Subject: Gate valve for our pumping lines

We build small vacuum chambers and load locks, and we need a pneumatic gate valve to isolate the chamber from its pump. We would take 400 a year.

Both ports must be ISO-KF 50, for standard centring rings and clamps, and 70 mm face to face, because the pipework is already cut to that. When open, the valve must leave a clear bore of 50 mm. It hangs from its ports in a crowded frame, so please keep it under 450 mm long, cables included, and under 5 kg.

We pump to 1e-8 mbar and bake the valve body at 150 °C; the actuator stays below 50 °C. The shut gate must hold 1 bar from either side. We equalise to within 30 mbar before opening. The gas is clean and dry, and we cannot accept grease vapour or rubbed-off particles in the chamber.

The air supply is 5 to 7 bar through 1/4 inch tube, and control is 24 V DC. If power fails, the valve should go shut. Once shut, it must stay tight with neither air nor power. A stroke should take between 1 and 2.5 s. Our controller needs separate signals for fully open and fully shut, through one plug, and "shut" must mean that the gate is really secured.

We expect 250,000 cycles between seal changes, and those must be possible with the body left in the line.

The maker is a precision machine and welding shop. It has no foundry or moulding tools, and assembly is by hand.

---

**What the gate has to do**

Two demands pull against each other. The gate must slide more than 50 mm without rubbing its seal, then press hard and squarely on a seat, and stay there without air.

I size the seal force first. An O-ring on a 57.1 mm mean diameter sees 1 bar over 2,560 mm², or 256 N. For an aged ring squeezed down to the metal I allow 4.4 N per mm of its length, about 790 N. Together that makes a design load of 1,050 N.

A plain wedge gate would be simplest, but it drags its seal across the seat at every stroke, which means particles and a short life. I separate the motions instead. A carriage rolls the gate to the port, and four short toggles then lift it straight up. The toggles are 8 mm between pins and rise from 40° to 8° off upright, so the lift is 8 × (cos 8° − cos 40°) = 1.8 mm. While the gate travels, the O-ring stays just under 1 mm clear of the seat.

The change from rolling to lifting comes from two nose rollers on the gate. They meet the end cap and stop the gate in line with the port. The carriage runs on another 4.0 mm and stands the toggles up, while the rollers climb the cap. Two tension springs fold the toggles again on opening, before the gate slides. I stop at 8° because the lift then hardly depends on length: 0.1 mm of error along the case changes it by 0.1 × tan 8° = 0.014 mm.

**Getting 62 mm of travel through a vacuum wall**

A piston could push the carriage directly, but it needs 66 mm of stroke. A sliding stem seal would carry air and grease into the vacuum, so the stem needs a bellows, and a bellows grows with its stroke. Mine is 36 mm long when stretched for an 18 mm stroke. For 66 mm it would be about 130 mm, and the cylinder would grow by 48 mm too. That breaks the 450 mm limit, and nothing would lock the gate.

So the stem moves 18 mm and drives a pair of upper links 20 mm from their anchor pin. Their knee is at 66 mm, and a 43.5 mm lower link connects it to the carriage. The gate travels 62.4 mm. In the last 1.05 mm of stroke the upper links pass 3.6° beyond the straight line, and the piston lands on the cylinder floor. The seal's reaction now pushes the linkage against that stop, so the valve stays locked without air.

Locked, the toggles' lean turns 1,050 N into 1,050 × tan 8° = 148 N along the case. The two nose rollers share it. The lower link stands at 26°, so it also pushes sideways with 73 N. Its pin is 36 mm behind the carriage's centre and the side rollers are at ±18.5 mm, so the rear one takes 73 × 54.5 / 37 = 108 N. I take about 175 N as the static limit of these small 623 bearings. The carriage wheels run on larger 695 bearings.

The stem link, lower link, carriage, gate and toggles are milled from 304. The upper links, which bend, and the pins, wheels and stem are 17-4PH. Hard pins in the softer 304 eyes are less likely to gall under a thin PFPE film.

**A flat body that holds the seat**

The housing is 191 mm deep inside and only 23 mm high, which no cutter reaches from one end. I bend two channels from 2.5 mm 304 sheet and weld them along the narrow sides on a mandrel. Over the 91 mm inside width, taken as hinged at its edges, 1 bar gives 6 × (0.1 × 91² / 8) / 2.5² = 99 MPa, about half of yield when cold and two thirds at 150 °C. The wheels' 1,050 N on the lower wall is not in this sum.

Welding moves everything, so the seat is finished last. Each turned port ring has a flat ring standing 0.5 mm proud of the wall. The sealing one is faced and lapped in the welded body, gauged from the tracks on which the wheels stand. The wheels run outside the seat and its weld. Both port rings are the same part.

The gate's O-ring, 53.57 × 3.53, sits in a dovetail 2.65 mm deep so that it cannot be pulled out. With every pin centred, the gate's face stands 0.05 mm off the seat. I estimate another 0.17 mm of play and flex under load, which leaves a squeeze of (3.53 − 2.87) / 3.53 = 19%.

The whole mechanism hangs on a bonnet flange with twelve M5 screws, and draws out of the body for a seal change. The screw heads face the body, because the cylinder would cover some of them on the other side.

**Air, side load and signals**

The stem link leans up to 35°, so it pushes the stem sideways. A bronze guide bush in the bellows plug and a bought bush in the cylinder, 70 mm apart, carry that. The piston itself clears its bore by 0.2 mm.

I estimate that closing against 1 bar on the gate's sealing face takes up to 460 N. At 5 bar a 32 mm piston gives 402 N and a 40 mm one 628 N, so I take 40 mm. The cylinder, lid and manifold are milled from 6061 and anodised, since they stay in air. Two 0.4 mm jets in the manifold slow the stroke.

The bellows, drawn as a plain sleeve, is to have 44 folds, so each moves 0.41 mm. Air is inside it and vacuum outside. The space round its tube opens into the unsealed switch box, so a leaking rod seal cannot load it.

A cam drum on the rod works two microswitches. Each trips 0.55 mm before its stop. At the shut end that is 0.5 mm after the knee has passed centre, so "shut" means locked. The switches and the coil all end on one eight-pin socket.

At 400 a year, milling from plate and turning from bar suit most of the parts; the bellows is welded from thin stamped rings, and the springs are coiled. I buy the seals, bearings, screws, rod bush, switches, connectors and the spring-return solenoid valve, which sends air to the closing side when the coil is off.

**Order of assembly**

1. Braze the anchor to the bonnet flange, weld on the tube, and weld the bellows to stem and plug. Put them in, weld plug to tube, leak test and press in the guide bush.
2. Fit rod, cylinder, piston and lid, then pin the links.
3. Build gate, toggles, springs, rollers and carriage as one unit, and pin it to the lower link.
4. Weld and electropolish the body, cut its flange face and groove, lap the seat and leak test.
5. Slide the mechanism in and tighten the twelve screws.
6. Set the switches, wire and close the box, and fit manifold and valve. Cycle and helium test.

**Check against the brief**

- Ports KF-50, 70 mm face to face: met.
- Clear bore 50 mm: 50.8 mm as drawn, but not yet assured. The tightest point is the retaining ring on each nose pin, which stops only about 0.15 mm outside the bore. The linkage multiplies stroke errors about 3.5 times there, so a stroke 0.2 mm short puts the ring inside 50 mm. The cylinder's general tolerances allow more and must be tightened.
- Length under 450 mm: met, 381 mm over the coil plug and about 405 mm over its cable loop.
- Mass under 5 kg: estimated at 4.5 kg, to be weighed.
- 1e-8 mbar: to be tested.
- 150 °C at the body with the actuator below 50 °C: missed as drawn. The 13 mm bonnet flange would pass about 16 × 0.0015 × 100 / 0.013 = 185 W into the cylinder, which sheds some 15 W in still air. A heat break must go between them.
- 1 bar either way: the nose and side rollers carry it by calculation; the case wall under the wheels is still to be worked out, and the whole linkage and its tightness are to be tested.
- Opening at 30 mbar: to be tested. The valve is not meant to open against more.
- 5 to 7 bar: 628 N at the low end against an estimated 460 N; to be tested.
- Shuts on power failure: met while there is air.
- Stays tight without air or power: the over-centre knee keeps the gate locked; tightness to be tested.
- Stroke of 1 to 2.5 s: I expect 1.3 to 2 s, to be timed.
- 24 V DC and 1/4 inch air tube: met by the bought valve and its fitting.
- Two signals through one plug: met.
- 250,000 cycles: to be tested, bellows and seals first.
- Seal change with the body in line: met, given about 130 mm of free room behind the valve to draw the mechanism out with its gate open.
- Clean vacuum: no sliding vacuum seal and no common grease, but the bearings and pins carry PFPE lubricant. Its vapour at 150 °C must be worked out from its data sheet; particles to be tested.

Weak spots still open: only air holds the valve open. If the supply fails then, the gate may drift across the port without sealing, and both switches read off. The buyer must say whether that is allowed; if not, a check valve and small air reservoir must be added to shut it once the coil is switched off. The seal squeeze depends on lapping the seat to ±0.04 mm. The coil's cable stands in a free loop without a clip, and needs one in a crowded frame.

design.py (build123d, millimetres) builds the pieces and their assembly, and ends with product, the parts list, where each made piece names the folder of its shop programs. Its other words: bodies: what moves as one, the first standing still; joins: how the copies of a body hold; joints: a tree, each at 0 in the pose drawn; after: joints that move first; holds_by: the pair that keeps a setting, or hand, or load; flexible: thin and springy; stops: copies that meet at the end of a range; loops: pins that close a linkage; couples: gears, screws, belts and cables; followers: pushed along until they touch; springs: their two ends; cables: drawn only; order: each copy with the way it comes from, and how far; show: about six seconds of the product at work; stands: false if it is held, hung or bolted down; mounted: what a wall, door or bench holds; along: threaded on before the wire is fixed; yearly: how many are made in a year; spec: the ratings, loads, sizes and flows of such a product; harnesses: wires and cables with their ends, holds and runs, cut to length; tolerances: datums, sizes and fits that matter, by piece. Part 1 of 2:

FILE: design.py
"""Pneumatic KF-50 high-vacuum gate valve, drawn shut, seat side up."""
from math import acos, atan2, cos, degrees, hypot, radians, sin, sqrt, tan

from build123d import *


# Body. x runs from the body flange toward the ports; heights count from the case's middle plane.
KF_D, KF_RIM, KF_TAPER, KF_RECESS, KF_DEPTH = 75, 3, 15, 52.2, 2.5  # ISO 2861 KF-50
BORE, NECK_D, FACE_Z, PORT_X = 50.8, 56, 35, 133
SKIRT_D, SKIRT_LAND, SKIRT_CONE = 83, 1.5, 6.5
SPIGOT_D, REGISTER, WELD_FIT = 68, 1.5, 0.2  # spigots of the welded joints
SEAT_D, SEAT_H = 63, 0.5  # the seat stands clear of its weld, and is faced and lapped in the welded body to its height over the wheel tracks
CASE_L, CASE_W, CASE_H = 178, 96, 28
WALL, SOCKET = 2.5, 4  # sheet, and its depth in the body flange
CAP_T, CAP_R, EDGE = 3, 2, 0.3
FLANGE_W, FLANGE_H, FLANGE_T, FLANGE_CORNER = 127, 50, 13, 1.5
BOLT_ROW = 20.5
BOLTS = [(s * BOLT_ROW, y) for s in (1, -1) for y in (-40.5, -11.5, 11.5, 40.5)] + [(s * 9.5, y) for s in (1, -1) for y in (-57.5, 57.5)]
SEAL_W, SEAL_H, SEAL_R = 99, 29.4, 6  # middle line of the bonnet O-ring
CORD, GROOVE_W, GROOVE_DEPTH = 2, 2.7, 1.5  # static O-rings, squeezed 25%
LEAK_W, LEAK_DEPTH = 2, 0.5
WALL_Z = CASE_H / 2 - WALL
SEAT_Z = WALL_Z - SEAT_H
RING_H = WALL + SKIRT_LAND + SKIRT_CONE
STUB_H = FACE_Z - WALL_Z - RING_H + REGISTER

# Linkage
STEM_Y, ANCHOR_Y, ANCHOR_H = -26, -38.5, 6
FOOT_DEPTH, BRAZE_GAP, FOOT_RELIEF = 3, 0.04, 3  # a pocket holds the anchor's foot square; it is open to the stem's opening
OPENING_W, OPENING_L = 14, 20
UPPER_L, DRIVE_AT, SPACER_AT, LOWER_L, STEM_LINK_L = 66, 20, 39, 43.5, 13
LINK_W, LINK_T, UPPER_T, UPPER_EYE_T, RELIEF_W, SCALLOP = 10, 8, 4, 2.4, 10, (10, 5, 1)
SHANK_T, HEAD_L, TONGUE_T, TONGUE_L = 6, 9, 4, 13
STEM_LINK_W, STEM_TONGUE_T, FORK_ROOM, SPACER_D = 9, 3, 5.8, 6
PLAY, END_PLAY, FIT = 0.1, 0.3, 0.03  # beside links; under E-rings; running clearance, off the shaft
LINK_PIN, SMALL_PIN, AXLE_D, PIN_HEAD, PIN_TAIL = 4, 3, 5, 1, 1
CLIPS = {SMALL_PIN: (2.3, 6), LINK_PIN: (3.2, 7), AXLE_D: (3.2, 7)}  # DIN 6799 groove and outside
CLIP_T, CLIP_GROOVE = 0.6, 0.65

# Carriage, about the middle of its toggle pins
BACK_Z, RAIL_Z, BLOCK_Z = -9, -1.5, 4
RAIL_IN, RAIL_OUT, FRAME_X, WINDOW_X, WAIST_X, AFT_X, ARM_X, ARM_CHAMFER = 17, 30, 25, 18, 15, -41, 39, 2
ARM_IN, ARM_OUT, DECK_Y, NOTCH_W, NOTCH_X, CORNER_R = 29, 35, 32, 5, -29, 2.2
PULL_X, FORK_D, FORK_L = -36, 32, 6
WHEEL_X, WHEEL_D, WHEEL_W, WHEEL_R, WHEEL_LIP = 34, 22.5, 6, 2, (11.6, 0.7)
GUIDE_X, GUIDE_Y, LUG_W = 18.5, 40.2, 7
BIG_BEARING, SMALL_BEARING = (5, 7.6, 13, 4), (3, 5.2, 10, 4)  # 695 and 623: bore, inner ring, outside, width
WHEEL_SEAT = BIG_BEARING[2] - 0.012  # light press fit; the lip and the arm shut the wheel in
BIG_WASHER, SMALL_WASHER = (5.3, 10, 1), (3.2, 7, 0.5)
TOGGLE_X, TOGGLE_L, TOGGLE_W, TOGGLE_T = 10, 8, 6, 4
TOGGLE_SHUT, TOGGLE_FOLDED = 8, 40  # lean from upright; so near it, the case's length and the knee's overrun hardly alter the lift
RAIL_SLOT, GATE_SLOT, SLOT_W = (-16, 20), (-19, 16), TOGGLE_T + 4 * PLAY
SPRING_Y, SPRING_D, SPRING_WIRE, SPRING_FREE, EYE_D, EYE_OUT, EYE_END = 10, 4.7, 0.7, 23, 1.2, 2, 1.5  # both springs lie along the travel
EYE_T, EYE_FLAT, EYE_NOTCH = 1, 3.3, (6, 1)  # the eye's tip is milled thin for the hook's curve
FORK_W = TONGUE_T + 6 * PLAY
TOGGLE_Y, WHEEL_Z = (RAIL_IN + RAIL_OUT) / 2, WHEEL_D / 2 - WALL_Z
LUG_Z = BACK_Z + SMALL_BEARING[3] + SMALL_WASHER[2]

# Gate, about the port's axis
GATE_D, DISC_T, GATE_PIN_DROP, POCKET_X, POCKET_DEPTH, RIB_X = 66, 4.85, 3, (-17, 22), 6.2, -24  # one plain pocket in the back
PRONG_IN, PRONG_OUT, PRONG_END, GATE_PINS_X = 17.5, 23, 3.5, -0.75
GATE_RING, GATE_CORD = 53.57, 3.53  # AS568-227; the cord is as thick as the linkage's play asks
DOVETAIL_FLOOR, DOVETAIL_DEPTH, DOVETAIL_ANGLE, LIP_R = 6, 2.65, 60, 0.2  # throat 3.2, filled to 82%
NICK_D, NICK_DEPTH = 4, 1  # two nicks in the lips vent the groove
ENTRY_D, ENTRY_DEPTH = 6.2, 2.6  # one is opened for the dovetail cutter, and stops short of the sealing floor
SEAT_GAP = 0.05  # with every pin centred; the seal's force takes up 0.17 of play and flex, and leaves it squeezed 19%
GROOVE_R = (GATE_RING + GATE_CORD) / 2
GATE_Z = SEAT_Z - SEAT_GAP
DISC_Z = GATE_Z - DISC_T
GATE_PIN_Z = DISC_Z - GATE_PIN_DROP
NOSE_X = CASE_L - PORT_X - SMALL_BEARING[2] / 2
EYE_AT = POCKET_X[0] - RIB_X + EYE_OUT

# Stem seal and cylinder: depths count from the bonnet flange's back, toward the lid
STROKE, STEM_D, STEM_L, STEM_THREAD, STEM_SOCKET = 18, 10, 50, (6, 9), 3
TUBE_D, TUBE_WALL, TUBE_L, WELL_D, WELL_DEPTH = 32, 1.5, 38, 29, 7
BELLOWS_D, BELLOWS_ID, BELLOWS_AT, BELLOWS_L, STEM_DISC_T = 27, 15, -2, 36, 3
VENT_DEPTH, VENT_W, VENT_AT = 0.4, 6, 6  # a flat on the stem lets the bellows breathe through the bush
LIP_H, LIP_T, PLUG_L, PLUG_RIM = 2, 0.5, 8, 2.5  # the plug's rim centres the cylinder on the guide bush
# Stem, rod and piston run on two short bearings 70 apart, the guide bush's land and the rod bush; the piston clears its bore
BUSH_D, BUSH_L, BUSH_COLLAR, BUSH_LAND, BUSH_RELIEF = 14, 24, (18, 1.5), 10, 10.5  # the relief holds PFPE grease
ROD_BUSH_D, ROD_BUSH_L, ROD_BUSH_SEAT, ROD_CLEAR = 18, 12, 12.5, 12.5  # ISO 2795 bush; it closes the rod seal's groove
CYL_L, CYL_H, CYL_NEAR, CYL_FAR, CYL_R, LID_T = 142, 49, -30, 23, (4, 1), 9
CHAMBER_D, CHAMBER_L, CYL_BORE, FLOOR_AT, LEAD_IN = 34, 80, 40, 100, 0.5
MOUTH_D, MOUTH_AT, LID_SPIGOT, LID_SEAL_AT = 42, 127, 10, 3  # the closing air enters this wider mouth, so that no seal crosses its hole
ROD_D, CAM_D, CAM_FLAT, CAM_RAMP, CAM_RISE, TOMMY = 12, 30, 1, 6, 4.5, (3, 64)
BOSS_D, PISTON_STEP, PISTON_LAND, ROD_SOCKET, PISTON_WEB, PISTON_WELL = 24, 1, 9, 3, 5.5, 10
ROD_SEAL, PISTON_RING, RUN_DEPTH, PISTON_PLAY = 11.5, 36, 1.65, 0.2  # the radial O-rings are squeezed 17%
LID_RING, PORT_RING, ROD_RING, SMALL_CORD, SMALL_DEPTH = 38, 4, 6, 1.5, 1.15
CYL_SCREWS = [(s * BOLT_ROW, y) for s in (1, -1) for y in (-6.5, 6.5)]
LID_SCREWS = [(s * 19, y) for s in (1, -1) for y in (CYL_NEAR + 5.5, CYL_FAR - 5.5)]
PLUG_AT = BELLOWS_AT + BELLOWS_L
ROD_AT = BELLOWS_AT + STEM_L - STEM_SOCKET
ROD_BUSH_AT = FLOOR_AT - ROD_BUSH_SEAT
PISTON_L = CYL_L - LID_SPIGOT - FLOOR_AT - STROKE

# Controls, on the cylinder's far side: pairs are (drop, depth)
BOX_L, BOX_W, BOX_WALL, BOX_R, BOX_SCREW_IN, COVER_T, BOX_AT = 83, 47, 3, 3, 5, 6, 41.5
BOX_SCREWS = [(s * (CYL_H / 2 - BOX_SCREW_IN), t * (BOX_L / 2 - BOX_SCREW_IN)) for s in (1, -1) for t in (1, -1)]
ROOM_CORNER, ROOM_R = 10, 9  # leaves metal round the cover screws
CONNECTOR_AT, CONNECTOR_D, CONNECTOR_NUT, PLUG_CLAMP = 31, 20, (26, 3), (7, 40, 7)
CONNECTOR_FLAT, PANEL_PLAY = 9, 0.2  # a flat keeps the socket from turning in the cover
VALVE_AT, VALVE_L, VALVE_W, VALVE_H, VALVE_PORTS, COIL_L = 112, 44, 22, 24, (8.5, -12.5), 33
MANIFOLD_L, MANIFOLD_W, MANIFOLD_SHIFT = 51, 23, 3.5
PAD_H = 6  # a pad on the cylinder carries the manifold and keeps its screws out of the bore
AIR_D, AIR_HOLES, FLOOR_HOLE = 3, [(0, -17), (0, 17)], (4, 14, 7)
JET_D, JET_L = 0.4, 1.5  # jets in the manifold slow each stroke to between 1.3 and 2 s
VALVE_SCREWS = [(8, 0), (-8, 0)]
MANIFOLD_SCREWS, MANIFOLD_WEB = [(8, -8), (-8, 8)], 13.5
G_EIGHTH = (9.728, 0.907)
SWITCH, SWITCH_FOOT, SWITCH_PITCH, SWITCH_TABS = (19.8, 10.2, 6.4), 2.9, 9.5, (-8, 0.8, 8)
LEVER_AT, LEVER_L, LEVER_RISE, LEVER_ROLLER, LEVER_LIFT, LEVER_PRESS = (-8.6, 7.6), 16, 3.4, 4.8, 12.5, 9  # pressed 0.4 past its operating point
WINDOW = 9, 45
BRACKET, BRACKET_DROP, SWITCH_SLOT = (42, 11, 11), 10, (4.6, 2.6)  # the slots set each switch 1 mm either way
NAMEPLATE, NAMEPLATE_AT, WIRING_LABEL, WIRING_LABEL_AT, FOIL = (84, 37), 68, (55, 42), 39, 0.2
STICKER, STICKER_AT = (34, 7), (64, -22.5)
CLEAR = {2: 2.4, 3: 3.4, 4: 4.5, 5: 5.5}
HEADS = {2: (3.8, 1.5), 3: (5.5, 2.5), 4: (7, 3), 5: (8.5, 4)}  # ISO 4762 head and key
COUNTERBORE = {3: (6, 3.4), 4: (8, 4.4)}
TAPPED = {"front": 8.5, "lid": 10, "box": 9.5, "bracket": 6.6, "manifold": 8.5, "valve": 10, "stem": 15.5, "piston": 13, "coil": 8}  # depths of the blind threads

# Wiring: both switches and the coil end on the one socket in the cover
CUP_R, CUP_L, CUP_FIRST = 5, 7, 135  # the socket's eight solder cups, and the angle of the first
TAB_L = 6.4  # the switches' solder tabs
GLAND_AT, GLAND_THREAD, GLAND_L, GLAND_FLATS, GLAND_H, CABLE_D = 65, (12, 1.5), 8, 15, 22, 5.5
GLAND_HEX, GLAND_NUT = (0, 3.5), (5.5, 11.5)  # foot and height of its two hexagons
GLAND_BORE, GLAND_GRIP, JACKET_IN = 7.5, 8, 3  # the cable's jacket ends just past the gland, inside the box
COIL_H, COIL_W = VALVE_H - 0.5, VALVE_W - 2
COIL_PLUG_W, COIL_PLUG_H, COIL_PLUG_NECK, COIL_PLUG_EXIT = 16, 22, 10, (23, 14)
BLADE, BLADE_PITCH, COIL_PLUG_WEB = (0.5, 2.8, 6), 9.4, 18.5  # DIN 43650 industrial form C, with its M3 centre screw
BRACKET_TAIL, TIE_AT, TIE_SLOT, TIE_BAR = 16, 32, (4.6, 2.6), 2.5  # the bracket's tail takes a cable tie 2.5 wide
TIE_MOUNT, TIE_MOUNT_AT, BUNDLE_D = (12.5, 3.5), (-13, 55), 4  # a second tie, in the cover, keeps any pull off the cups
SHUT_RUN, OPEN_RUN, SERVICE_LOOP, SOCKET_RUN, CORES_RUN = 36, 62, 120, 40, 46  # free lengths in the box
COIL_LOOP = 230  # the coil's cable stands free and unbroken from its plug to the gland
GRIP_AT, JACKET_END = GLAND_H - GLAND_GRIP / 2, -GLAND_L - JACKET_IN

CARRIAGE_X = PORT_X + GATE_PINS_X - TOGGLE_L * sin(radians(TOGGLE_SHUT))
RAIL_PIN_Z = GATE_PIN_Z - TOGGLE_L * cos(radians(TOGGLE_SHUT))
FOLDED_Z = RAIL_PIN_Z + TOGGLE_L * cos(radians(TOGGLE_FOLDED)) - GATE_PIN_Z
RIB_Z = RAIL_Z - FOLDED_Z
ANCHOR, PULL = Vector(ANCHOR_H - FLANGE_T, ANCHOR_Y), Vector(CARRIAGE_X + PULL_X, 0)
SPAN = (PULL - ANCHOR).length
CRANK = atan2(-ANCHOR_Y, PULL.X - ANCHOR.X) - acos((UPPER_L**2 + SPAN**2 - LOWER_L**2) / (2 * UPPER_L * SPAN))
DRIVE, SPACER, KNEE = (ANCHOR + Vector(cos(CRANK), sin(CRANK)) * r for r in (DRIVE_AT, SPACER_AT, UPPER_L))
STEM_EYE = Vector(DRIVE.X - sqrt(STEM_LINK_L**2 - (DRIVE.Y - STEM_Y) ** 2), STEM_Y)
BACK_X = -2 * FLANGE_T
STEM_NOSE = STEM_EYE.X - BACK_X + BELLOWS_AT
SIDE_Y = STEM_Y + CYL_FAR
# Each switch's roller ends on its ramp, so that it trips 0.55 before the stop; the knee locks 1.05 before it
PRESSED, RAMP = radians(LEVER_LIFT - LEVER_PRESS), atan2(CAM_RISE, CAM_RAMP)
SWITCH_SPAN = STROKE + CAM_FLAT + LEVER_ROLLER * sin(RAMP)
SWITCH_AT = ROD_AT + CAM_RAMP + (CAM_FLAT + STROKE) / 2 - LEVER_AT[0] - LEVER_L * cos(PRESSED) + LEVER_RISE * sin(PRESSED)
SWITCH_Y = STEM_Y + CAM_D / 2 + LEVER_AT[1] + LEVER_L * sin(PRESSED) + LEVER_RISE * cos(PRESSED) + LEVER_ROLLER / 2 * cos(RAMP)
SPRING_FORE = Vector(CARRIAGE_X + FRAME_X - EYE_NOTCH[1] - EYE_AT, 0, (BACK_Z + RAIL_Z) / 2)
SPRING_AFT = Vector(PORT_X + POCKET_X[0] + EYE_OUT, 0, GATE_PIN_Z)
SPRING_L = (SPRING_FORE - SPRING_AFT).length
LINK_GRIP, TOGGLE_GRIP = LINK_T + 2 * PLAY + 2 * UPPER_EYE_T, RAIL_OUT - RAIL_IN
NOSE_GRIP = PRONG_OUT - PRONG_IN + SMALL_WASHER[2] + SMALL_BEARING[3]
AXLE_GRIP = ARM_OUT - ARM_IN + BIG_WASHER[2] + BIG_BEARING[3]
UP, DOWN, SIDES = (Align.CENTER, Align.CENTER, Align.MIN), (Align.CENTER, Align.CENTER, Align.MAX), (1, -1)


def turned(outline):
    """A piece turned about z from its half section of (radius, height)."""
    with BuildPart() as piece:
        with BuildSketch(Plane.XZ):
            Polygon(*outline, align=None)
        revolve(axis=Axis.Z)
    return piece.part


def sleeve(bore, outside, length):
    return turned([(bore / 2, 0), (outside / 2, 0), (outside / 2, length), (bore / 2, length)])


def field(x0, x1, y0, y1):
    """Corners of a rectangle between two pairs of limits."""
    (x0, x1), (y0, y1) = sorted((x0, x1)), sorted((y0, y1))
    return (x0, y0), (x1, y0), (x1, y1), (x0, y1)


def both_sides(half):
    """Corners of an outline that is symmetric about x."""
    return *half, *[(x, -y) for x, y in reversed(half)]


def corners(sketch, *points):
    return [v for v in sketch.vertices() if any(hypot(v.X - x, abs(v.Y) - y) < 0.01 for x, y in points)]


def make_case_half():
    """A bent channel; two are clamped on a mandrel, which sets the inside height, and seam welded."""
    with BuildPart() as half:
        with BuildSketch(Plane.YZ.offset(-SOCKET)):
            RectangleRounded(CASE_W, CASE_H, 2 * WALL)
            RectangleRounded(CASE_W - 2 * WALL, CASE_H - 2 * WALL, WALL, mode=Mode.SUBTRACT)
        extrude(amount=CASE_L + SOCKET)
        split(bisect_by=Plane.XY)
        with Locations((PORT_X, 0, CASE_H / 2)):
            Hole((SPIGOT_D + WELD_FIT) / 2, WALL)
    return half.part


def make_end_cap():
    with BuildPart() as cap:
        with BuildSketch():
            RectangleRounded(CASE_H, CASE_W, 2 * WALL)
        extrude(amount=CAP_T)
        fillet(cap.edges().group_by(Axis.Z)[-1], CAP_R)
    return cap.part


def flange_blank():
    with BuildPart() as blank:
        Box(FLANGE_H, FLANGE_W, FLANGE_T, align=UP)
        chamfer(blank.edges().filter_by(Axis.Z), FLANGE_CORNER)
    return blank.part


def make_body_flange():
    """The seal face is on top."""
    with BuildPart() as flange:
        add(flange_blank())
        with BuildSketch():
            RectangleRounded(CASE_H - 2 * WALL, CASE_W - 2 * WALL, WALL)
        extrude(amount=FLANGE_T, mode=Mode.SUBTRACT)
        with BuildSketch():
            RectangleRounded(CASE_H + 2 * WELD_FIT, CASE_W + 2 * WELD_FIT, 2 * WALL + WELD_FIT)
        extrude(amount=SOCKET, mode=Mode.SUBTRACT)
        with BuildSketch(Plane.XY.offset(FLANGE_T)):
            RectangleRounded(SEAL_H + GROOVE_W, SEAL_W + GROOVE_W, SEAL_R + GROOVE_W / 2)
            RectangleRounded(SEAL_H - GROOVE_W, SEAL_W - GROOVE_W, SEAL_R - GROOVE_W / 2, mode=Mode.SUBTRACT)
        extrude(amount=-GROOVE_DEPTH, mode=Mode.SUBTRACT)
        with BuildSketch(Plane.XY.offset(FLANGE_T)):  # helium leak-test grooves
            Rectangle(LEAK_W, FLANGE_W)
            Rectangle(LEAK_W, SEAL_W, mode=Mode.SUBTRACT)
        extrude(amount=-LEAK_DEPTH, mode=Mode.SUBTRACT)
        with Locations(*BOLTS):
            Hole(CLEAR[5] / 2)
    return flange.part


def port_ring_outline():
    """From the inside of the case wall; its underside is the seat."""
    neck, skirt = (NECK_D + WELD_FIT) / 2, SKIRT_D / 2
    return [(BORE / 2, -SEAT_H), (SEAT_D / 2, -SEAT_H), (SEAT_D / 2, 0), (SPIGOT_D / 2, 0), (SPIGOT_D / 2, WALL), (skirt, WALL), (skirt, WALL + SKIRT_LAND),
            (skirt - SKIRT_CONE, RING_H), (neck, RING_H), (neck, RING_H - REGISTER), (BORE / 2, RING_H - REGISTER)]


def make_port_ring():
    return turned(port_ring_outline())


def kf_outline():
    back = (KF_D - NECK_D) / 2 * tan(radians(KF_TAPER))
    return [(BORE / 2, 0), (NECK_D / 2, 0), (NECK_D / 2, STUB_H - KF_RIM - back), (KF_D / 2, STUB_H - KF_RIM), (KF_D / 2, STUB_H - EDGE),
            (KF_D / 2 - EDGE, STUB_H), (KF_RECESS / 2, STUB_H), (KF_RECESS / 2, STUB_H - KF_DEPTH), (BORE / 2, STUB_H - KF_DEPTH)]


def make_kf_flange():
    return turned(kf_outline())


FOOT_CORNERS = [(s * (LINK_T + BRAZE_GAP) / 2, ANCHOR_Y - (LINK_W + BRAZE_GAP) / 2) for s in SIDES]


def make_bonnet_flange():
    """The vacuum side is underneath."""
    with BuildPart() as flange:
        add(flange_blank())
        with BuildSketch():
            with Locations((0, STEM_Y + (OPENING_L - OPENING_W) / 2)):
                SlotOverall(OPENING_L, OPENING_W, rotation=90)
        extrude(amount=FLANGE_T, mode=Mode.SUBTRACT)
        with Locations((0, STEM_Y, FLANGE_T)):
            CounterBoreHole(WELL_D / 2, (TUBE_D + PLAY) / 2, -BELLOWS_AT, WELL_DEPTH)
        with Locations(*BOLTS):
            Hole(5 / 2)
        with BuildSketch():  # pocket for the anchor
            Polygon(*field(*[x for x, _ in FOOT_CORNERS], FOOT_CORNERS[0][1], STEM_Y), align=None)
            with Locations(*FOOT_CORNERS):
                Circle(FOOT_RELIEF / 2)
        extrude(amount=FOOT_DEPTH, mode=Mode.SUBTRACT)
        with Locations(*[Location((x, STEM_Y + y), (180, 0, 0)) for x, y in CYL_SCREWS]):
            CounterBoreHole(CLEAR[3] / 2, COUNTERBORE[3][0] / 2, COUNTERBORE[3][1])
    return flange.part


def make_anchor():
    """About its pin; the foot is toward -x."""
    with BuildPart() as anchor:
        with BuildSketch():
            Circle(LINK_W / 2)
            Polygon(*field(-ANCHOR_H - FOOT_DEPTH, 0, -LINK_W / 2, LINK_W / 2), align=None)
            Circle(LINK_PIN / 2, mode=Mode.SUBTRACT)
        extrude(amount=LINK_T / 2, both=True)
    return anchor.part


def link(length, width, thickness, pin):
    """A flat link from its first eye along x, about its middle plane."""
    with BuildPart() as bar:
        with BuildSketch():
            SlotCenterPoint((length / 2, 0), (length, 0), width)
            with Locations((0, 0), (length, 0)):
                Circle(pin / 2, mode=Mode.SUBTRACT)
        extrude(amount=thickness / 2, both=True)
    return bar.part


def make_upper_link(level):
    """Level 1 lies above the other links, -1 below; the reliefs take pin heads and rings."""
    with BuildPart() as bar:
        add(link(UPPER_L, LINK_W, UPPER_T, LINK_PIN))
        with Locations((DRIVE_AT, 0), (SPACER_AT, 0)):
            Hole(LINK_PIN / 2)
        with Locations((SCALLOP[0], LINK_W / 2 + SCALLOP[1] - SCALLOP[2])):  # room for the stem pin
            Hole(SCALLOP[1])
        with BuildSketch(Plane.XY.offset(level * UPPER_T / 2)):
            Polygon(*field(-LINK_W, DRIVE_AT + RELIEF_W / 2, -LINK_W, LINK_W), align=None)
            with Locations((SPACER_AT, 0), (UPPER_L, 0)):
                Rectangle(RELIEF_W, 2 * LINK_W)
        extrude(amount=level * (UPPER_EYE_T - UPPER_T), mode=Mode.SUBTRACT)
    return bar.part


def make_lower_link():
    with BuildPart() as bar:
        add(link(LOWER_L, LINK_W, LINK_T, LINK_PIN))
        for start, thickness in ((HEAD_L, SHANK_T), (LOWER_L - TONGUE_L, TONGUE_T)):
            with Locations(*[(start + LOWER_L / 2, 0, s * (thickness + LINK_T) / 2) for s in SIDES]):
                Box(LOWER_L, 2 * LINK_W, LINK_T, mode=Mode.SUBTRACT)
    return bar.part


def make_stem_link():
    with BuildPart() as bar:
        add(link(STEM_LINK_L, STEM_LINK_W, LINK_T, LINK_PIN))
        Box(2 * FORK_ROOM, 2 * STEM_LINK_W, STEM_TONGUE_T + 2 * PLAY, mode=Mode.SUBTRACT)
    return bar.part


def make_toggle():
    return link(TOGGLE_L, TOGGLE_W, TOGGLE_T, SMALL_PIN)


def pin_outline(d, grip):
    """A headed pin from under its head, grooved for a DIN 6799 ring."""
    r, root, ring = (d - FIT) / 2, CLIPS[d][0] / 2, grip + END_PLAY
    end = ring + CLIP_GROOVE + PIN_TAIL
    return [(0, -PIN_HEAD), (d / 2 + 1, -PIN_HEAD), (d / 2 + 1, 0), (r, 0), (r, ring), (root, ring), (root, ring + CLIP_GROOVE), (r, ring + CLIP_GROOVE),
            (r, end - 0.2), (r - 0.2, end), (0, end)]


def make_pin(d, grip):
    return turned(pin_outline(d, grip))


def make_spacer():
    return sleeve(LINK_PIN + PLAY, SPACER_D, LINK_T + 2 * PLAY)


def make_spring_eye():
    """Its head bears on a cross bar, and the spring hooks into its tip."""
    with BuildPart() as pin:
        Cylinder(SMALL_PIN / 2 + 1, PIN_HEAD, align=DOWN)
        Cylinder((SMALL_PIN - FIT) / 2, EYE_AT + EYE_END, align=UP)
        with Locations(*[(0, s * (EYE_T + SMALL_PIN) / 2, EYE_AT + EYE_END) for s in SIDES]):
            Box(SMALL_PIN, SMALL_PIN, EYE_FLAT, align=DOWN, mode=Mode.SUBTRACT)
        with Locations(Plane.XZ * Pos(0, EYE_AT)):
            Hole(EYE_D / 2)
    return pin.part


def make_carriage():
    lug = (GUIDE_X - LUG_W / 2, GUIDE_X + LUG_W / 2)
    with BuildPart() as frame:
        with BuildSketch(Plane.XY.offset(BACK_Z)) as plan:
            Polygon(*both_sides([(FRAME_X, ARM_IN), (ARM_X, ARM_IN), (ARM_X, ARM_OUT), (lug[1], ARM_OUT), (lug[1], GUIDE_Y + LUG_W / 2), (WAIST_X, GUIDE_Y + LUG_W / 2),
                                 (WAIST_X, RAIL_OUT), (-WAIST_X, RAIL_OUT), (-WAIST_X, GUIDE_Y + LUG_W / 2), (-lug[1], GUIDE_Y + LUG_W / 2), (-lug[1], ARM_OUT),
                                 (-ARM_X, ARM_OUT), (-ARM_X, ARM_IN), (NOTCH_X + CORNER_R, ARM_IN), (NOTCH_X + CORNER_R, ARM_IN - NOTCH_W), (AFT_X, ARM_IN - NOTCH_W)]), align=None)
            fillet(corners(plan, (FRAME_X, ARM_IN), (lug[1], ARM_OUT), (-lug[1], ARM_OUT), (WAIST_X, RAIL_OUT), (-WAIST_X, RAIL_OUT),
                           (NOTCH_X + CORNER_R, ARM_IN), (NOTCH_X + CORNER_R, ARM_IN - NOTCH_W)), CORNER_R)
            chamfer(corners(plan, (ARM_X, ARM_IN)), ARM_CHAMFER)
            with Locations(((WINDOW_X - FRAME_X) / 2, 0)):
                RectangleRounded(WINDOW_X + FRAME_X, 2 * RAIL_IN, CORNER_R, mode=Mode.SUBTRACT)
            with Locations(*[(sum(RAIL_SLOT) / 2, s * TOGGLE_Y) for s in SIDES]):
                SlotOverall(RAIL_SLOT[1] - RAIL_SLOT[0], SLOT_W, mode=Mode.SUBTRACT)
        extrude(amount=BLOCK_Z - BACK_Z)
        with BuildSketch(Plane.XY.offset(RAIL_Z)):  # the deck on which the gate folds down
            with Locations((CORNER_R / 2, 0)):
                RectangleRounded(2 * FRAME_X + CORNER_R, 2 * DECK_Y, CORNER_R)
        extrude(amount=BLOCK_Z - RAIL_Z, mode=Mode.SUBTRACT)
        with Locations(*[(0, s * (ARM_OUT + LUG_W), LUG_Z) for s in SIDES]):  # room for the side rollers
            Box(2 * ARM_X, 2 * LUG_W, LUG_W, align=DOWN, mode=Mode.SUBTRACT)
        with BuildSketch():  # fork for the lower link
            with Locations((PULL_X + FORK_ROOM - FORK_D / 2, 0)):
                SlotCenterToCenter(FORK_L, FORK_D, rotation=90)
        extrude(amount=FORK_W / 2, both=True, mode=Mode.SUBTRACT)
        with Locations((PULL_X, 0)):
            Hole(LINK_PIN / 2)
        with GridLocations(2 * GUIDE_X, 2 * GUIDE_Y, 2, 2):
            Hole(SMALL_PIN / 2)
        with Locations(*[Plane.XZ * Pos(s * TOGGLE_X, RAIL_PIN_Z) for s in SIDES]):
            Hole(SMALL_PIN / 2)
        with Locations(*[Location((s * WHEEL_X, t * ARM_OUT, WHEEL_Z), (-t * 90, 0, 0)) for s in SIDES for t in SIDES]):
            Hole(AXLE_D / 2, ARM_OUT - ARM_IN)
        with Locations(*[Location((FRAME_X, s * SPRING_Y, SPRING_FORE.Z), (0, 90, 0)) for s in SIDES]):
            Hole(SMALL_PIN / 2, FRAME_X - WINDOW_X)
            Box(BLOCK_Z - BACK_Z, *EYE_NOTCH, align=DOWN, mode=Mode.SUBTRACT)
    return frame.part


def dovetail():
    """Section of the gate's O-ring groove in (radius, height), open to the face."""
    with BuildSketch() as groove:
        with Locations((GROOVE_R, GATE_Z - DOVETAIL_DEPTH)):
            Trapezoid(DOVETAIL_FLOOR, DOVETAIL_DEPTH, DOVETAIL_ANGLE, align=(Align.CENTER, Align.MIN))
        with Locations((GROOVE_R, GATE_Z)):
            Rectangle(DOVETAIL_FLOOR, LIP_R, align=(Align.CENTER, Align.MIN))
        fillet(groove.vertices().group_by(Axis.Y)[1].sort_by(Axis.X)[1:3], LIP_R)
    return groove.sketch


ENTRY, NICK = ((0, s * GROOVE_R, GATE_Z) for s in SIDES)


def make_gate():
    """Disc, back ribs and prongs are cut from one block, so that no weld warps the face."""
    with BuildPart() as gate:
        with BuildSketch(Plane.XY.offset(RIB_Z)) as ribs:
            Circle(GATE_D / 2)
            Polygon(*field(RIB_X, GATE_D, -RAIL_OUT, RAIL_OUT), align=None, mode=Mode.INTERSECT)
            for s in SIDES:
                Polygon(*field(0, NOSE_X + PRONG_END, s * PRONG_IN, s * PRONG_OUT), align=None)
            fillet(corners(ribs, *[(sqrt(GATE_D**2 / 4 - y**2), y) for y in (PRONG_IN, PRONG_OUT)]), CORNER_R)
        extrude(amount=DISC_Z - RIB_Z)
        with Locations((0, 0, DISC_Z)):
            Cylinder(GATE_D / 2, DISC_T, align=UP)
        with BuildSketch(Plane.XY.offset(RIB_Z)):
            with Locations((sum(POCKET_X) / 2, 0)):
                RectangleRounded(POCKET_X[1] - POCKET_X[0], 2 * RAIL_IN, CORNER_R)
            with Locations(*[(sum(GATE_SLOT) / 2, s * TOGGLE_Y) for s in SIDES]):
                SlotOverall(GATE_SLOT[1] - GATE_SLOT[0], SLOT_W)
        extrude(amount=POCKET_DEPTH, mode=Mode.SUBTRACT)
        with BuildSketch(Plane.XZ):
            add(dovetail())
        revolve(axis=Axis.Z, mode=Mode.SUBTRACT)
        with Locations(NICK):
            Hole(NICK_D / 2, NICK_DEPTH)
        with Locations(ENTRY):
            Hole(ENTRY_D / 2, ENTRY_DEPTH)
        with Locations(*[Plane.XZ * Pos(x, GATE_PIN_Z) for x in (GATE_PINS_X - TOGGLE_X, GATE_PINS_X + TOGGLE_X, NOSE_X)]):
            Hole(SMALL_PIN / 2)
        with Locations(*[Location((RIB_X, s * SPRING_Y, GATE_PIN_Z), (0, -90, 0)) for s in SIDES]):
            Hole(SMALL_PIN / 2, POCKET_X[0] - RIB_X)
    return gate.part


def make_wheel():
    with BuildPart() as wheel:
        Cylinder(WHEEL_D / 2, WHEEL_W, align=UP)
        fillet(wheel.edges().filter_by(GeomType.CIRCLE), WHEEL_R)
        with Locations((0, 0, WHEEL_W)):
            CounterBoreHole(WHEEL_LIP[0] / 2, WHEEL_SEAT / 2, WHEEL_W - WHEEL_LIP[1])
    return wheel.part


def stem_outline():
    """From the face of the bellows disc; the tongue is toward -z."""
    r, (d, length) = (STEM_D - 2 * FIT) / 2, STEM_THREAD
    shoulder, tip, lip = STEM_L, -STEM_NOSE - STEM_D / 2, BELLOWS_D / 2
    return [(0, tip), (STEM_D / 2, tip), (STEM_D / 2, -STEM_DISC_T), (lip - LIP_H, -STEM_DISC_T), (lip - LIP_H, -LIP_T), (lip, -LIP_T), (lip, 0),
            (r, 0), (r, shoulder - 0.8), (r - 0.4, shoulder), (d / 2 - 0.8, shoulder),
            (d / 2 - 0.8, shoulder + 2), (d / 2, shoulder + 2), (d / 2, shoulder + length - 0.7), (d / 2 - 0.7, shoulder + length), (0, shoulder + length)]


def make_stem():
    with BuildPart() as stem:
        add(turned(stem_outline()))
        with Locations(*[(s * (STEM_TONGUE_T + STEM_D) / 2, 0, FORK_ROOM - STEM_NOSE) for s in SIDES]):
            Box(STEM_D, STEM_D, 2 * STEM_D, align=DOWN, mode=Mode.SUBTRACT)
        with BuildSketch(Plane.YZ.offset(-STEM_D / 2)):  # round end of the tongue
            with Locations((0, -STEM_NOSE)):
                Rectangle(STEM_D, STEM_D, align=(Align.CENTER, Align.MAX))
                Circle(STEM_D / 2, mode=Mode.SUBTRACT)
                Circle(LINK_PIN / 2)
        extrude(amount=STEM_D, mode=Mode.SUBTRACT)
        with BuildSketch(Plane.YZ.offset(STEM_D / 2 - VENT_DEPTH)):
            SlotCenterPoint((0, STEM_L), (0, VENT_AT), VENT_W)
        extrude(amount=VENT_DEPTH, mode=Mode.SUBTRACT)
    return stem.part


def make_bonnet_tube():
    return sleeve(TUBE_D - 2 * TUBE_WALL, TUBE_D, TUBE_L)


def bellows_plug_outline():
    """Butts on the bonnet tube; the bellows is welded to its lip."""
    lip, rim = BELLOWS_D / 2, (CHAMBER_D - PLAY) / 2
    return [(BUSH_D / 2, 0), (lip, 0), (lip, LIP_T), (lip - LIP_H, LIP_T), (lip - LIP_H, LIP_H), (TUBE_D / 2, LIP_H), (TUBE_D / 2, PLUG_L - PLUG_RIM),
            (rim, PLUG_L - PLUG_RIM), (rim, PLUG_L), (BUSH_D / 2, PLUG_L)]


def make_bellows_plug():
    return turned(bellows_plug_outline())


def make_bellows():
    return sleeve(BELLOWS_ID, BELLOWS_D, BELLOWS_L)


def guide_bush_outline():
    """From under its collar. The seat is 0.03 tight, and the long end is free in the bellows."""
    seat, free, (collar, high) = (BUSH_D + FIT) / 2, BUSH_D / 2 - 0.5, BUSH_COLLAR
    return [(STEM_D / 2, -BUSH_L), (free, -BUSH_L), (free, -PLUG_L - 1), (seat, -PLUG_L), (seat, 0), (collar / 2, 0), (collar / 2, high),
            (BUSH_RELIEF / 2, high), (BUSH_RELIEF / 2, BUSH_LAND - BUSH_L), (STEM_D / 2, BUSH_LAND - BUSH_L)]


def make_guide_bush():
    return turned(guide_bush_outline())


def rod_outline():
    """The drum at its front is the cam for both switches."""
    r, cam = ROD_D / 2 - FIT, CAM_D / 2
    drum, end = 2 * CAM_RAMP + CAM_FLAT, FLOOR_AT + ROD_SOCKET - ROD_AT
    return [(0, 0), (cam - CAM_RISE, 0), (cam, CAM_RAMP), (cam, drum - CAM_RAMP), (cam - CAM_RISE, drum), (r, drum), (r, end - 1.5), (r - LEAD_IN, end), (0, end)]


def make_piston_rod():
    with BuildPart() as rod:
        add(turned(rod_outline()))
        Hole(STEM_THREAD[0] / 2, TAPPED["stem"])
        Hole(STEM_D / 2, STEM_SOCKET)
        with Locations((0, 0, rod_outline()[-1][1])):
            Hole(5 / 2, TAPPED["piston"])
        with Locations(Plane.XZ * Pos(0, TOMMY[1] - ROD_AT)):
            Hole(TOMMY[0] / 2)
    return rod.part


def make_rod_bush():
    with BuildPart() as bush:
        add(sleeve(ROD_D, ROD_BUSH_D, ROD_BUSH_L))
        chamfer(bush.edges().filter_by(GeomType.CIRCLE), 0.4)
    return bush.part


def piston_outline():
    r, root, boss, groove = CYL_BORE / 2 - PISTON_PLAY, CYL_BORE / 2 - RUN_DEPTH, BOSS_D / 2, PISTON_STEP + (PISTON_LAND - GROOVE_W) / 2
    seal, web = ROD_RING / 2 + SMALL_CORD, ROD_SOCKET + PISTON_WEB
    return [(ROD_D / 2, 0), (boss, 0), (boss, PISTON_STEP), (r, PISTON_STEP), (r, groove), (root, groove), (root, groove + GROOVE_W), (r, groove + GROOVE_W),
            (r, PISTON_STEP + PISTON_LAND), (boss, PISTON_STEP + PISTON_LAND), (boss, PISTON_L), (PISTON_WELL / 2, PISTON_L), (PISTON_WELL / 2, web), (CLEAR[5] / 2, web),
            (CLEAR[5] / 2, ROD_SOCKET + SMALL_DEPTH), (seal, ROD_SOCKET + SMALL_DEPTH), (seal, ROD_SOCKET), (ROD_D / 2, ROD_SOCKET)]


def make_piston():
    return turned(piston_outline())


def cylinder_blank(length):
    with BuildPart() as blank:
        with BuildSketch() as section:
            Polygon(*field(-CYL_H / 2, CYL_H / 2, CYL_NEAR, CYL_FAR), align=None)
            fillet(section.vertices().group_by(Axis.Y)[0], CYL_R[0])
            fillet(section.vertices().group_by(Axis.Y)[-1], CYL_R[1])
        extrude(amount=length)
    return blank.part


def on_side(places, depth, out=0):
    """Points on the cylinder's far side, from (drop, depth) pairs about a depth."""
    return [(-drop, CYL_FAR + out, depth + along) for drop, along in places]


BRACKET_SCREWS = [(BRACKET_DROP, s * SWITCH_SPAN / 2) for s in SIDES]
SIDE_TAPS = [(4, on_side(BOX_SCREWS, BOX_AT), TAPPED["box"]), (3, on_side(MANIFOLD_SCREWS, VALVE_AT, PAD_H), TAPPED["manifold"]),
             (3, on_side(BRACKET_SCREWS, SWITCH_AT), TAPPED["bracket"])]


def cylinder_bore():
    """Chamber, rod seal, bush seat, piston bore and mouth; both lead-ins are 30 degrees."""
    chamber, seal, bore, mouth, seal_at = CHAMBER_D / 2, ROD_D / 2 + RUN_DEPTH, CYL_BORE / 2, MOUTH_D / 2, ROD_BUSH_AT - GROOVE_W
    return [(0, 0), (chamber + TUBE_WALL, 0), (chamber, TUBE_WALL), (chamber, CHAMBER_L), (ROD_CLEAR / 2, CHAMBER_L), (ROD_CLEAR / 2, seal_at), (seal, seal_at),
            (seal, ROD_BUSH_AT), (ROD_BUSH_D / 2, ROD_BUSH_AT), (ROD_BUSH_D / 2, FLOOR_AT), (bore, FLOOR_AT), (bore, MOUTH_AT - (mouth - bore) * sqrt(3)),
            (mouth, MOUTH_AT), (mouth, CYL_L - LEAD_IN * sqrt(3)), (mouth + LEAD_IN, CYL_L), (0, CYL_L)]


def make_cylinder():
    with BuildPart() as block:
        add(cylinder_blank(CYL_L))
        with Locations((0, CYL_FAR + PAD_H / 2, VALVE_AT + MANIFOLD_SHIFT)):
            Box(VALVE_H, PAD_H, MANIFOLD_L)
        add(turned(cylinder_bore()), mode=Mode.SUBTRACT)
        with Locations(*CYL_SCREWS):
            Hole(3 / 2, TAPPED["front"])
        with Locations(*[(x, y, CYL_L) for x, y in LID_SCREWS]):
            Hole(4 / 2, TAPPED["lid"])
        for d, places, depth in SIDE_TAPS:
            with Locations(*[Location(p, (-90, 0, 0)) for p in places]):
                Hole(d / 2, depth)
        with Locations(*[Location(p, (-90, 0, 0)) for p in on_side(AIR_HOLES, VALVE_AT, PAD_H)]):  # drilled air passages
            Hole(AIR_D / 2, CYL_FAR + PAD_H - FLOOR_HOLE[1])
        with Locations((0, FLOOR_HOLE[1], FLOOR_AT)):
            Hole(FLOOR_HOLE[0] / 2, FLOOR_HOLE[2])
        with BuildSketch(Plane.XZ.offset(-CYL_FAR)):  # window for the switch levers
            with Locations((0, SWITCH_AT)):
                RectangleRounded(*WINDOW, CORNER_R)
        extrude(amount=CYL_FAR - CAM_D / 2, mode=Mode.SUBTRACT)
    return block.part


def make_lid():
    with BuildPart() as lid:
        add(cylinder_blank(LID_T))
        Cylinder((MOUTH_D - PLAY) / 2, LID_SPIGOT, align=DOWN)
        with Locations((0, 0, -LID_SEAL_AT - GROOVE_W)):
            add(sleeve(MOUTH_D - 2 * RUN_DEPTH, MOUTH_D, GROOVE_W), mode=Mode.SUBTRACT)
        with Locations(*[(x, y, LID_T) for x, y in LID_SCREWS]):
            CounterBoreHole(CLEAR[4] / 2, COUNTERBORE[4][0] / 2, COUNTERBORE[4][1])
    return lid.part


def box_blank(height):
    with BuildPart() as blank:
        with BuildSketch():
            RectangleRounded(CYL_H, BOX_L, BOX_R)
            with Locations(*BOX_SCREWS):
                Circle(CLEAR[4] / 2, mode=Mode.SUBTRACT)
        extrude(amount=height)
    return blank.part


def make_switch_box():
    with BuildPart() as box:
        add(box_blank(BOX_W))
        with BuildSketch() as room:
            Rectangle(CYL_H - 2 * BOX_WALL, BOX_L - 2 * BOX_WALL)
            chamfer(room.vertices(), ROOM_CORNER)
            fillet(room.vertices(), ROOM_R)
        extrude(amount=BOX_W, mode=Mode.SUBTRACT)
    return box.part


def make_cover():
    with BuildPart() as cover:
        add(box_blank(COVER_T))
        with BuildSketch(Plane.XY.shift_origin((0, CONNECTOR_AT - BOX_AT))) as hole:
            Circle(CONNECTOR_D / 2 + PANEL_PLAY)
            split(bisect_by=Plane.YZ.offset(CONNECTOR_FLAT + PANEL_PLAY), keep=Keep.BOTTOM)
            fillet(hole.vertices().group_by(Axis.X)[-1], CORNER_R)
        extrude(amount=COVER_T, mode=Mode.SUBTRACT)
        with Locations((0, GLAND_AT - BOX_AT)):  # tapped for the gland
            Hole(GLAND_THREAD[0] / 2)
    return cover.part


def make_manifold():
    """About the middle of the valve, which sits on top."""
    with BuildPart() as block:
        with Locations((0, MANIFOLD_SHIFT)):
            Box(VALVE_H, MANIFOLD_L, MANIFOLD_W, align=UP)
        with Locations(*AIR_HOLES):
            Hole(JET_D / 2)
            Hole(AIR_D / 2, MANIFOLD_W - SMALL_DEPTH - JET_L)
        with Locations(*[(x, y, z) for x, y in AIR_HOLES for z in (0, MANIFOLD_W - SMALL_DEPTH)]):
            Cylinder(PORT_RING / 2 + SMALL_CORD, SMALL_DEPTH, align=UP, mode=Mode.SUBTRACT)
        with Locations(*[(x, y, MANIFOLD_W) for x, y in MANIFOLD_SCREWS]):
            CounterBoreHole(CLEAR[3] / 2, COUNTERBORE[3][0] / 2, MANIFOLD_W - MANIFOLD_WEB)
        with Locations(*[(x, y, MANIFOLD_W) for x, y in VALVE_SCREWS]):
            Hole(3 / 2, TAPPED["valve"])
    return block.part


SWITCH_SCREWS = [(s * SWITCH_SPAN / 2 + t * SWITCH_PITCH / 2, SWITCH_Y - SIDE_Y) for s in SIDES for t in SIDES]


def make_switch_bracket():
    """The switches lie on z = 0; the face y = 0 sits on the cylinder."""
    with BuildPart() as bracket:
        with Locations((BRACKET_TAIL / 2, 0)):
            Box(BRACKET[0] + BRACKET_TAIL, *BRACKET[1:], align=(Align.CENTER, Align.MIN, Align.MAX))
        with BuildSketch():
            with Locations(*SWITCH_SCREWS):
                SlotOverall(*SWITCH_SLOT, rotation=90)
            with Locations((TIE_AT, BRACKET[1] - TIE_BAR - TIE_SLOT[1] / 2)):
                SlotOverall(*TIE_SLOT)
        extrude(amount=-BRACKET[2], mode=Mode.SUBTRACT)
        with Locations(*[Plane.XZ * Pos(along, SWITCH[2] / 2 - drop) for drop, along in BRACKET_SCREWS]):
            Hole(CLEAR[3] / 2)
    return bracket.part


def make_screw(d, length):
    head, key = HEADS[d]
    with BuildPart() as screw:
        Cylinder(head / 2, d, align=UP)
        chamfer(screw.edges().sort_by(Axis.Z)[-1], d / 10)
        Cylinder(d / 2, length, align=DOWN)
        with BuildSketch(Plane.XY.offset(d)):
            RegularPolygon(key / 2, 6, major_radius=False)
        extrude(amount=-0.55 * d, mode=Mode.SUBTRACT)
    return screw.part


def make_nut(d, flats, height):
    with BuildPart() as nut:
        with BuildSketch():
            RegularPolygon(flats / 2, 6, major_radius=False)
            Circle(d / 2, mode=Mode.SUBTRACT)
        extrude(amount=height)
    return nut.part

def make_clip(d):
    """E-ring for a pin of d; its mouth is toward +x."""
    groove, outside = CLIPS[d]
    with BuildPart() as clip:
        with BuildSketch():
            Circle(outside / 2)
            Circle(groove / 2, mode=Mode.SUBTRACT)
            Polygon(*both_sides([(outside / 2, groove * 0.55), (groove * 0.3, groove * 0.42), (0, groove * 0.42)]), align=None, mode=Mode.SUBTRACT)
            with PolarLocations(groove / 2, 2, 115, 260):
                Circle(groove / 5, mode=Mode.SUBTRACT)
        extrude(amount=CLIP_T)
    return clip.part


def make_inner_ring(bearing):
    return sleeve(bearing[0], bearing[1], bearing[3])


def make_outer_ring(bearing):
    """With its balls and sunken shields."""
    inner, outer, width = bearing[1] / 2 + 0.05, bearing[2] / 2, bearing[3]
    return turned([(inner, 0.3), (outer - 1, 0.3), (outer - 1, 0), (outer, 0), (outer, width), (outer - 1, width), (outer - 1, width - 0.3), (inner, width - 0.3)])


def make_o_ring(bore, cord):
    with BuildPart() as ring:
        Torus((bore + cord) / 2, cord / 2)
    return ring.part


def make_bonnet_seal():
    with BuildPart() as ring:
        with BuildSketch(mode=Mode.PRIVATE) as line:
            RectangleRounded(SEAL_H, SEAL_W, SEAL_R)
        path = line.wire()
        with BuildSketch(Plane(path @ 0, z_dir=path % 0)):
            Circle(CORD / 2)
        sweep(path=path)
    return ring.part


def make_valve_body():
    with BuildPart() as body:
        Box(VALVE_H, VALVE_L, VALVE_W, align=UP)
        with Locations(*VALVE_SCREWS):
            Hole(CLEAR[3] / 2)
        with Locations(*AIR_HOLES):
            Hole(AIR_D / 2, 3)
        with Locations(*[Location((-VALVE_H / 2, y, VALVE_W / 2), (0, -90, 0)) for y in VALVE_PORTS]):  # supply and exhaust
            Hole(G_EIGHTH[0] / 2, 8)
    return body.part


COIL_SOCKET = Plane((COIL_H / 2, (VALVE_L + COIL_L) / 2, COIL_W / 2), x_dir=(0, 1, 0), z_dir=(1, 0, 0)).location


def blades():
    """The coil's two contacts, and its earth blade, which stays free at 24 V."""
    with BuildPart() as contacts:
        with PolarLocations(BLADE_PITCH / 2, 3, 90, 270):
            Box(*BLADE, align=UP)
    return contacts.part


def make_valve_coil():
    with BuildPart() as coil:
        with Locations((0, (VALVE_L + COIL_L) / 2)):
            Box(COIL_H, COIL_L, COIL_W, align=UP)
        chamfer(coil.edges().filter_by(Axis.Y), 0.5)
        with Locations(COIL_SOCKET):
            add(blades())
            Hole(3 / 2, TAPPED["coil"])
    return coil.part


def make_coil_plug():
    """From the coil's face; it is moulded on its cable, which leaves along x."""
    reach, high = COIL_PLUG_EXIT
    with BuildPart() as plug:
        Box(COIL_PLUG_W, COIL_PLUG_W, COIL_PLUG_H, align=UP)
        fillet(plug.edges().filter_by(Axis.Z), 1)
        with BuildSketch(Plane.YZ.shift_origin((0, 0, high))):  # strain relief
            RectangleRounded(COIL_PLUG_NECK, COIL_PLUG_NECK, 1)
        extrude(amount=reach)
        with BuildSketch(plug.faces().sort_by(Axis.X)[-1]):  # its collar
            RectangleRounded(COIL_PLUG_NECK + 2, COIL_PLUG_NECK + 2, 1)
        extrude(amount=-4)
        add(blades(), mode=Mode.SUBTRACT)
        with Locations((0, 0, COIL_PLUG_H)):
            CounterBoreHole(CLEAR[3] / 2, COUNTERBORE[3][0] / 2, COIL_PLUG_H - COIL_PLUG_WEB)
    return plug.part


def make_gland():
    """From the cover's outer face, tightened on the cable."""
    r, dome = GLAND_THREAD[0] / 2, GLAND_FLATS / 2 - 0.1
    with BuildPart() as gland:
        add(turned([(0, -GLAND_L), (r, -GLAND_L), (r, GLAND_NUT[0]), (dome, GLAND_NUT[0]), (dome, GLAND_H), (0, GLAND_H)]))
        fillet(gland.edges().sort_by(Axis.Z)[-1], 3)
        for height, high in (GLAND_HEX, GLAND_NUT):
            with BuildSketch(Plane.XY.offset(height)):
                RegularPolygon(GLAND_FLATS / 2, 6, major_radius=False)
            extrude(amount=high)
        with Locations(Location((0, 0, -GLAND_L), (180, 0, 0))):
            CounterBoreHole(CABLE_D / 2, GLAND_BORE / 2, GLAND_L + GLAND_H - GLAND_GRIP)
    return gland.part


def make_tie_mount():
    """The bundle lies on its bridge along y, and the tie passes under it."""
    width, high = TIE_MOUNT
    with BuildPart() as mount:
        Box(width, width, 1, align=UP)
        Box(3, 7, high, align=UP)
        with Locations((0, 0, 1)):
            Box(width, 3.2, 1.5, align=UP, mode=Mode.SUBTRACT)
    return mount.part


def make_fitting():
    """Compression fitting with its nut, from the face of the port."""
    with BuildPart() as fitting:
        Cylinder(G_EIGHTH[0] / 2, 6, align=DOWN)
        Cylinder(4.5, 12, align=UP)
        for height, high in ((0, 5), (9, 10)):
            with BuildSketch(Plane.XY.offset(height)):
                RegularPolygon(6, 6, major_radius=False)
            extrude(amount=high)
        add(turned([(5, 19), (7, 17.5), (7, 19)]), mode=Mode.SUBTRACT)
        with Locations((0, 0, 19)):
            CounterBoreHole(2.25, 3.25, 10)
    return fitting.part


def make_socket():
    """From the cover's inner face."""
    with BuildPart() as socket:
        Cylinder(CONNECTOR_D / 2, COVER_T + 12, align=UP)
        split(bisect_by=Plane.YZ.offset(CONNECTOR_FLAT), keep=Keep.BOTTOM)
        Cylinder(CONNECTOR_D / 2 + 3, 2, align=DOWN)
        with PolarLocations(CUP_R, 8):
            Cylinder(0.8, CUP_L, align=DOWN)
    return socket.part


def make_plug():
    """From the cover's outer face."""
    spread, at, high = PLUG_CLAMP
    with BuildPart() as plug:
        add(turned([(CONNECTOR_D / 2, 5), (11.5, 5), (11.5, 20), (10.5, 22), (10.5, 35), (8.5, 36), (8.5, 45), (7, 45), (7, 48), (4, 48), (4, 36), (0, 36), (0, 12), (CONNECTOR_D / 2, 12)]))
        with Locations((0, 0, 9)), PolarLocations(11.5, 24):
            Box(1.4, 1.4, 10, align=UP)
        with Locations(*[(0, s * spread, at) for s in SIDES]):
            Box(2 * high, 6, 7)
        with Locations(*[Location((high, s * spread, at), (0, 90, 0)) for s in SIDES]):
            Hole(3 / 2, 12)
            Cylinder(3, 3, align=UP, mode=Mode.SUBTRACT)
    return plug.part


def make_switch_case():
    length, height, thick = SWITCH
    with BuildPart() as case:
        with Locations((0, height / 2 - SWITCH_FOOT)):
            Box(length, height, thick)
        with Locations(*[(x, -SWITCH_FOOT - TAB_L / 2) for x in SWITCH_TABS]):
            Box(0.5, TAB_L, 3.2)
        with GridLocations(SWITCH_PITCH, 0, 2, 1):
            Hole(2.35 / 2)
        with Locations(LEVER_AT):
            Cylinder(0.65, 3.8, mode=Mode.SUBTRACT)
    return case.part


def make_switch_lever():
    """From its hinge."""
    with BuildPart() as lever:
        with BuildSketch():
            Circle(0.6)
            Polygon(*field(0, LEVER_L, -0.15, 0.15), align=None)
            with Locations((LEVER_L, LEVER_RISE)):
                Circle(LEVER_ROLLER / 2)
                Rectangle(2, LEVER_RISE, align=(Align.CENTER, Align.MAX))
        extrude(amount=1.8, both=True)
    return lever.part


def make_label(length, width):
    with BuildPart() as label:
        with BuildSketch():
            RectangleRounded(length, width, width / 12)
        extrude(amount=FOIL)
    return label.part


def at(x, y=0, z=0):
    return Pos(x, y, z + FACE_Z)


def rear(depth):
    """On the stem's axis, pointing toward the lid."""
    return at(BACK_X - depth, STEM_Y) * Rot(0, -90, 0)


def side(depth, out=0):
    """On the cylinder's far side, pointing away from it: x is down, y runs toward the lid."""
    return Plane(at(BACK_X - depth, SIDE_Y + out).position, x_dir=(0, 0, -1), z_dir=(0, 1, 0)).location


def inward(x, y, z):
    """A pin that goes in from the side; its ring is pushed on from the back."""
    return Plane(at(x, y, z).position, x_dir=(0, 0, 1), z_dir=(0, -y, 0)).location


def toward(a, b, z=0):
    return at(a.X, a.Y, z) * Rot(0, 0, degrees(atan2(b.Y - a.Y, b.X - a.X)))


def spot(place):
    return list(place.position)


X, Y, Z, BACKWARD, NEAR, BELOW = (1, 0, 0), (0, 1, 0), (0, 0, 1), (-1, 0, 0), (0, -1, 0), (0, 0, -1)
FLIP = Rot(180, 0, 0)
CORNERS = [(s, t) for s in SIDES for t in SIDES]
LINK_PINS = [toward(p, p - (KNEE - ANCHOR).rotate(Axis.Z, 90), LINK_GRIP / 2) * FLIP for p in (ANCHOR, DRIVE, SPACER, KNEE)] + [at(PULL.X, 0, BLOCK_Z) * FLIP]
STEM_PIN = at(STEM_EYE.X, STEM_Y, LINK_T / 2) * Rot(0, 0, -90) * FLIP
GATE_PINS = [inward(PORT_X + GATE_PINS_X + s * TOGGLE_X, t * RAIL_OUT, GATE_PIN_Z) for s, t in CORNERS]
RAIL_PINS = [inward(CARRIAGE_X + s * TOGGLE_X, t * RAIL_OUT, RAIL_PIN_Z) for s, t in CORNERS]
GUIDE_PINS = [at(CARRIAGE_X + s * GUIDE_X, t * GUIDE_Y, BACK_Z) * Rot(0, 0, -90 * t) for s, t in CORNERS]
NOSE_PINS = [inward(PORT_X + NOSE_X, t * (PRONG_IN + NOSE_GRIP), GATE_PIN_Z) for t in SIDES]
AXLES = [inward(CARRIAGE_X + s * WHEEL_X, t * (ARM_IN + AXLE_GRIP), WHEEL_Z) for s, t in CORNERS]
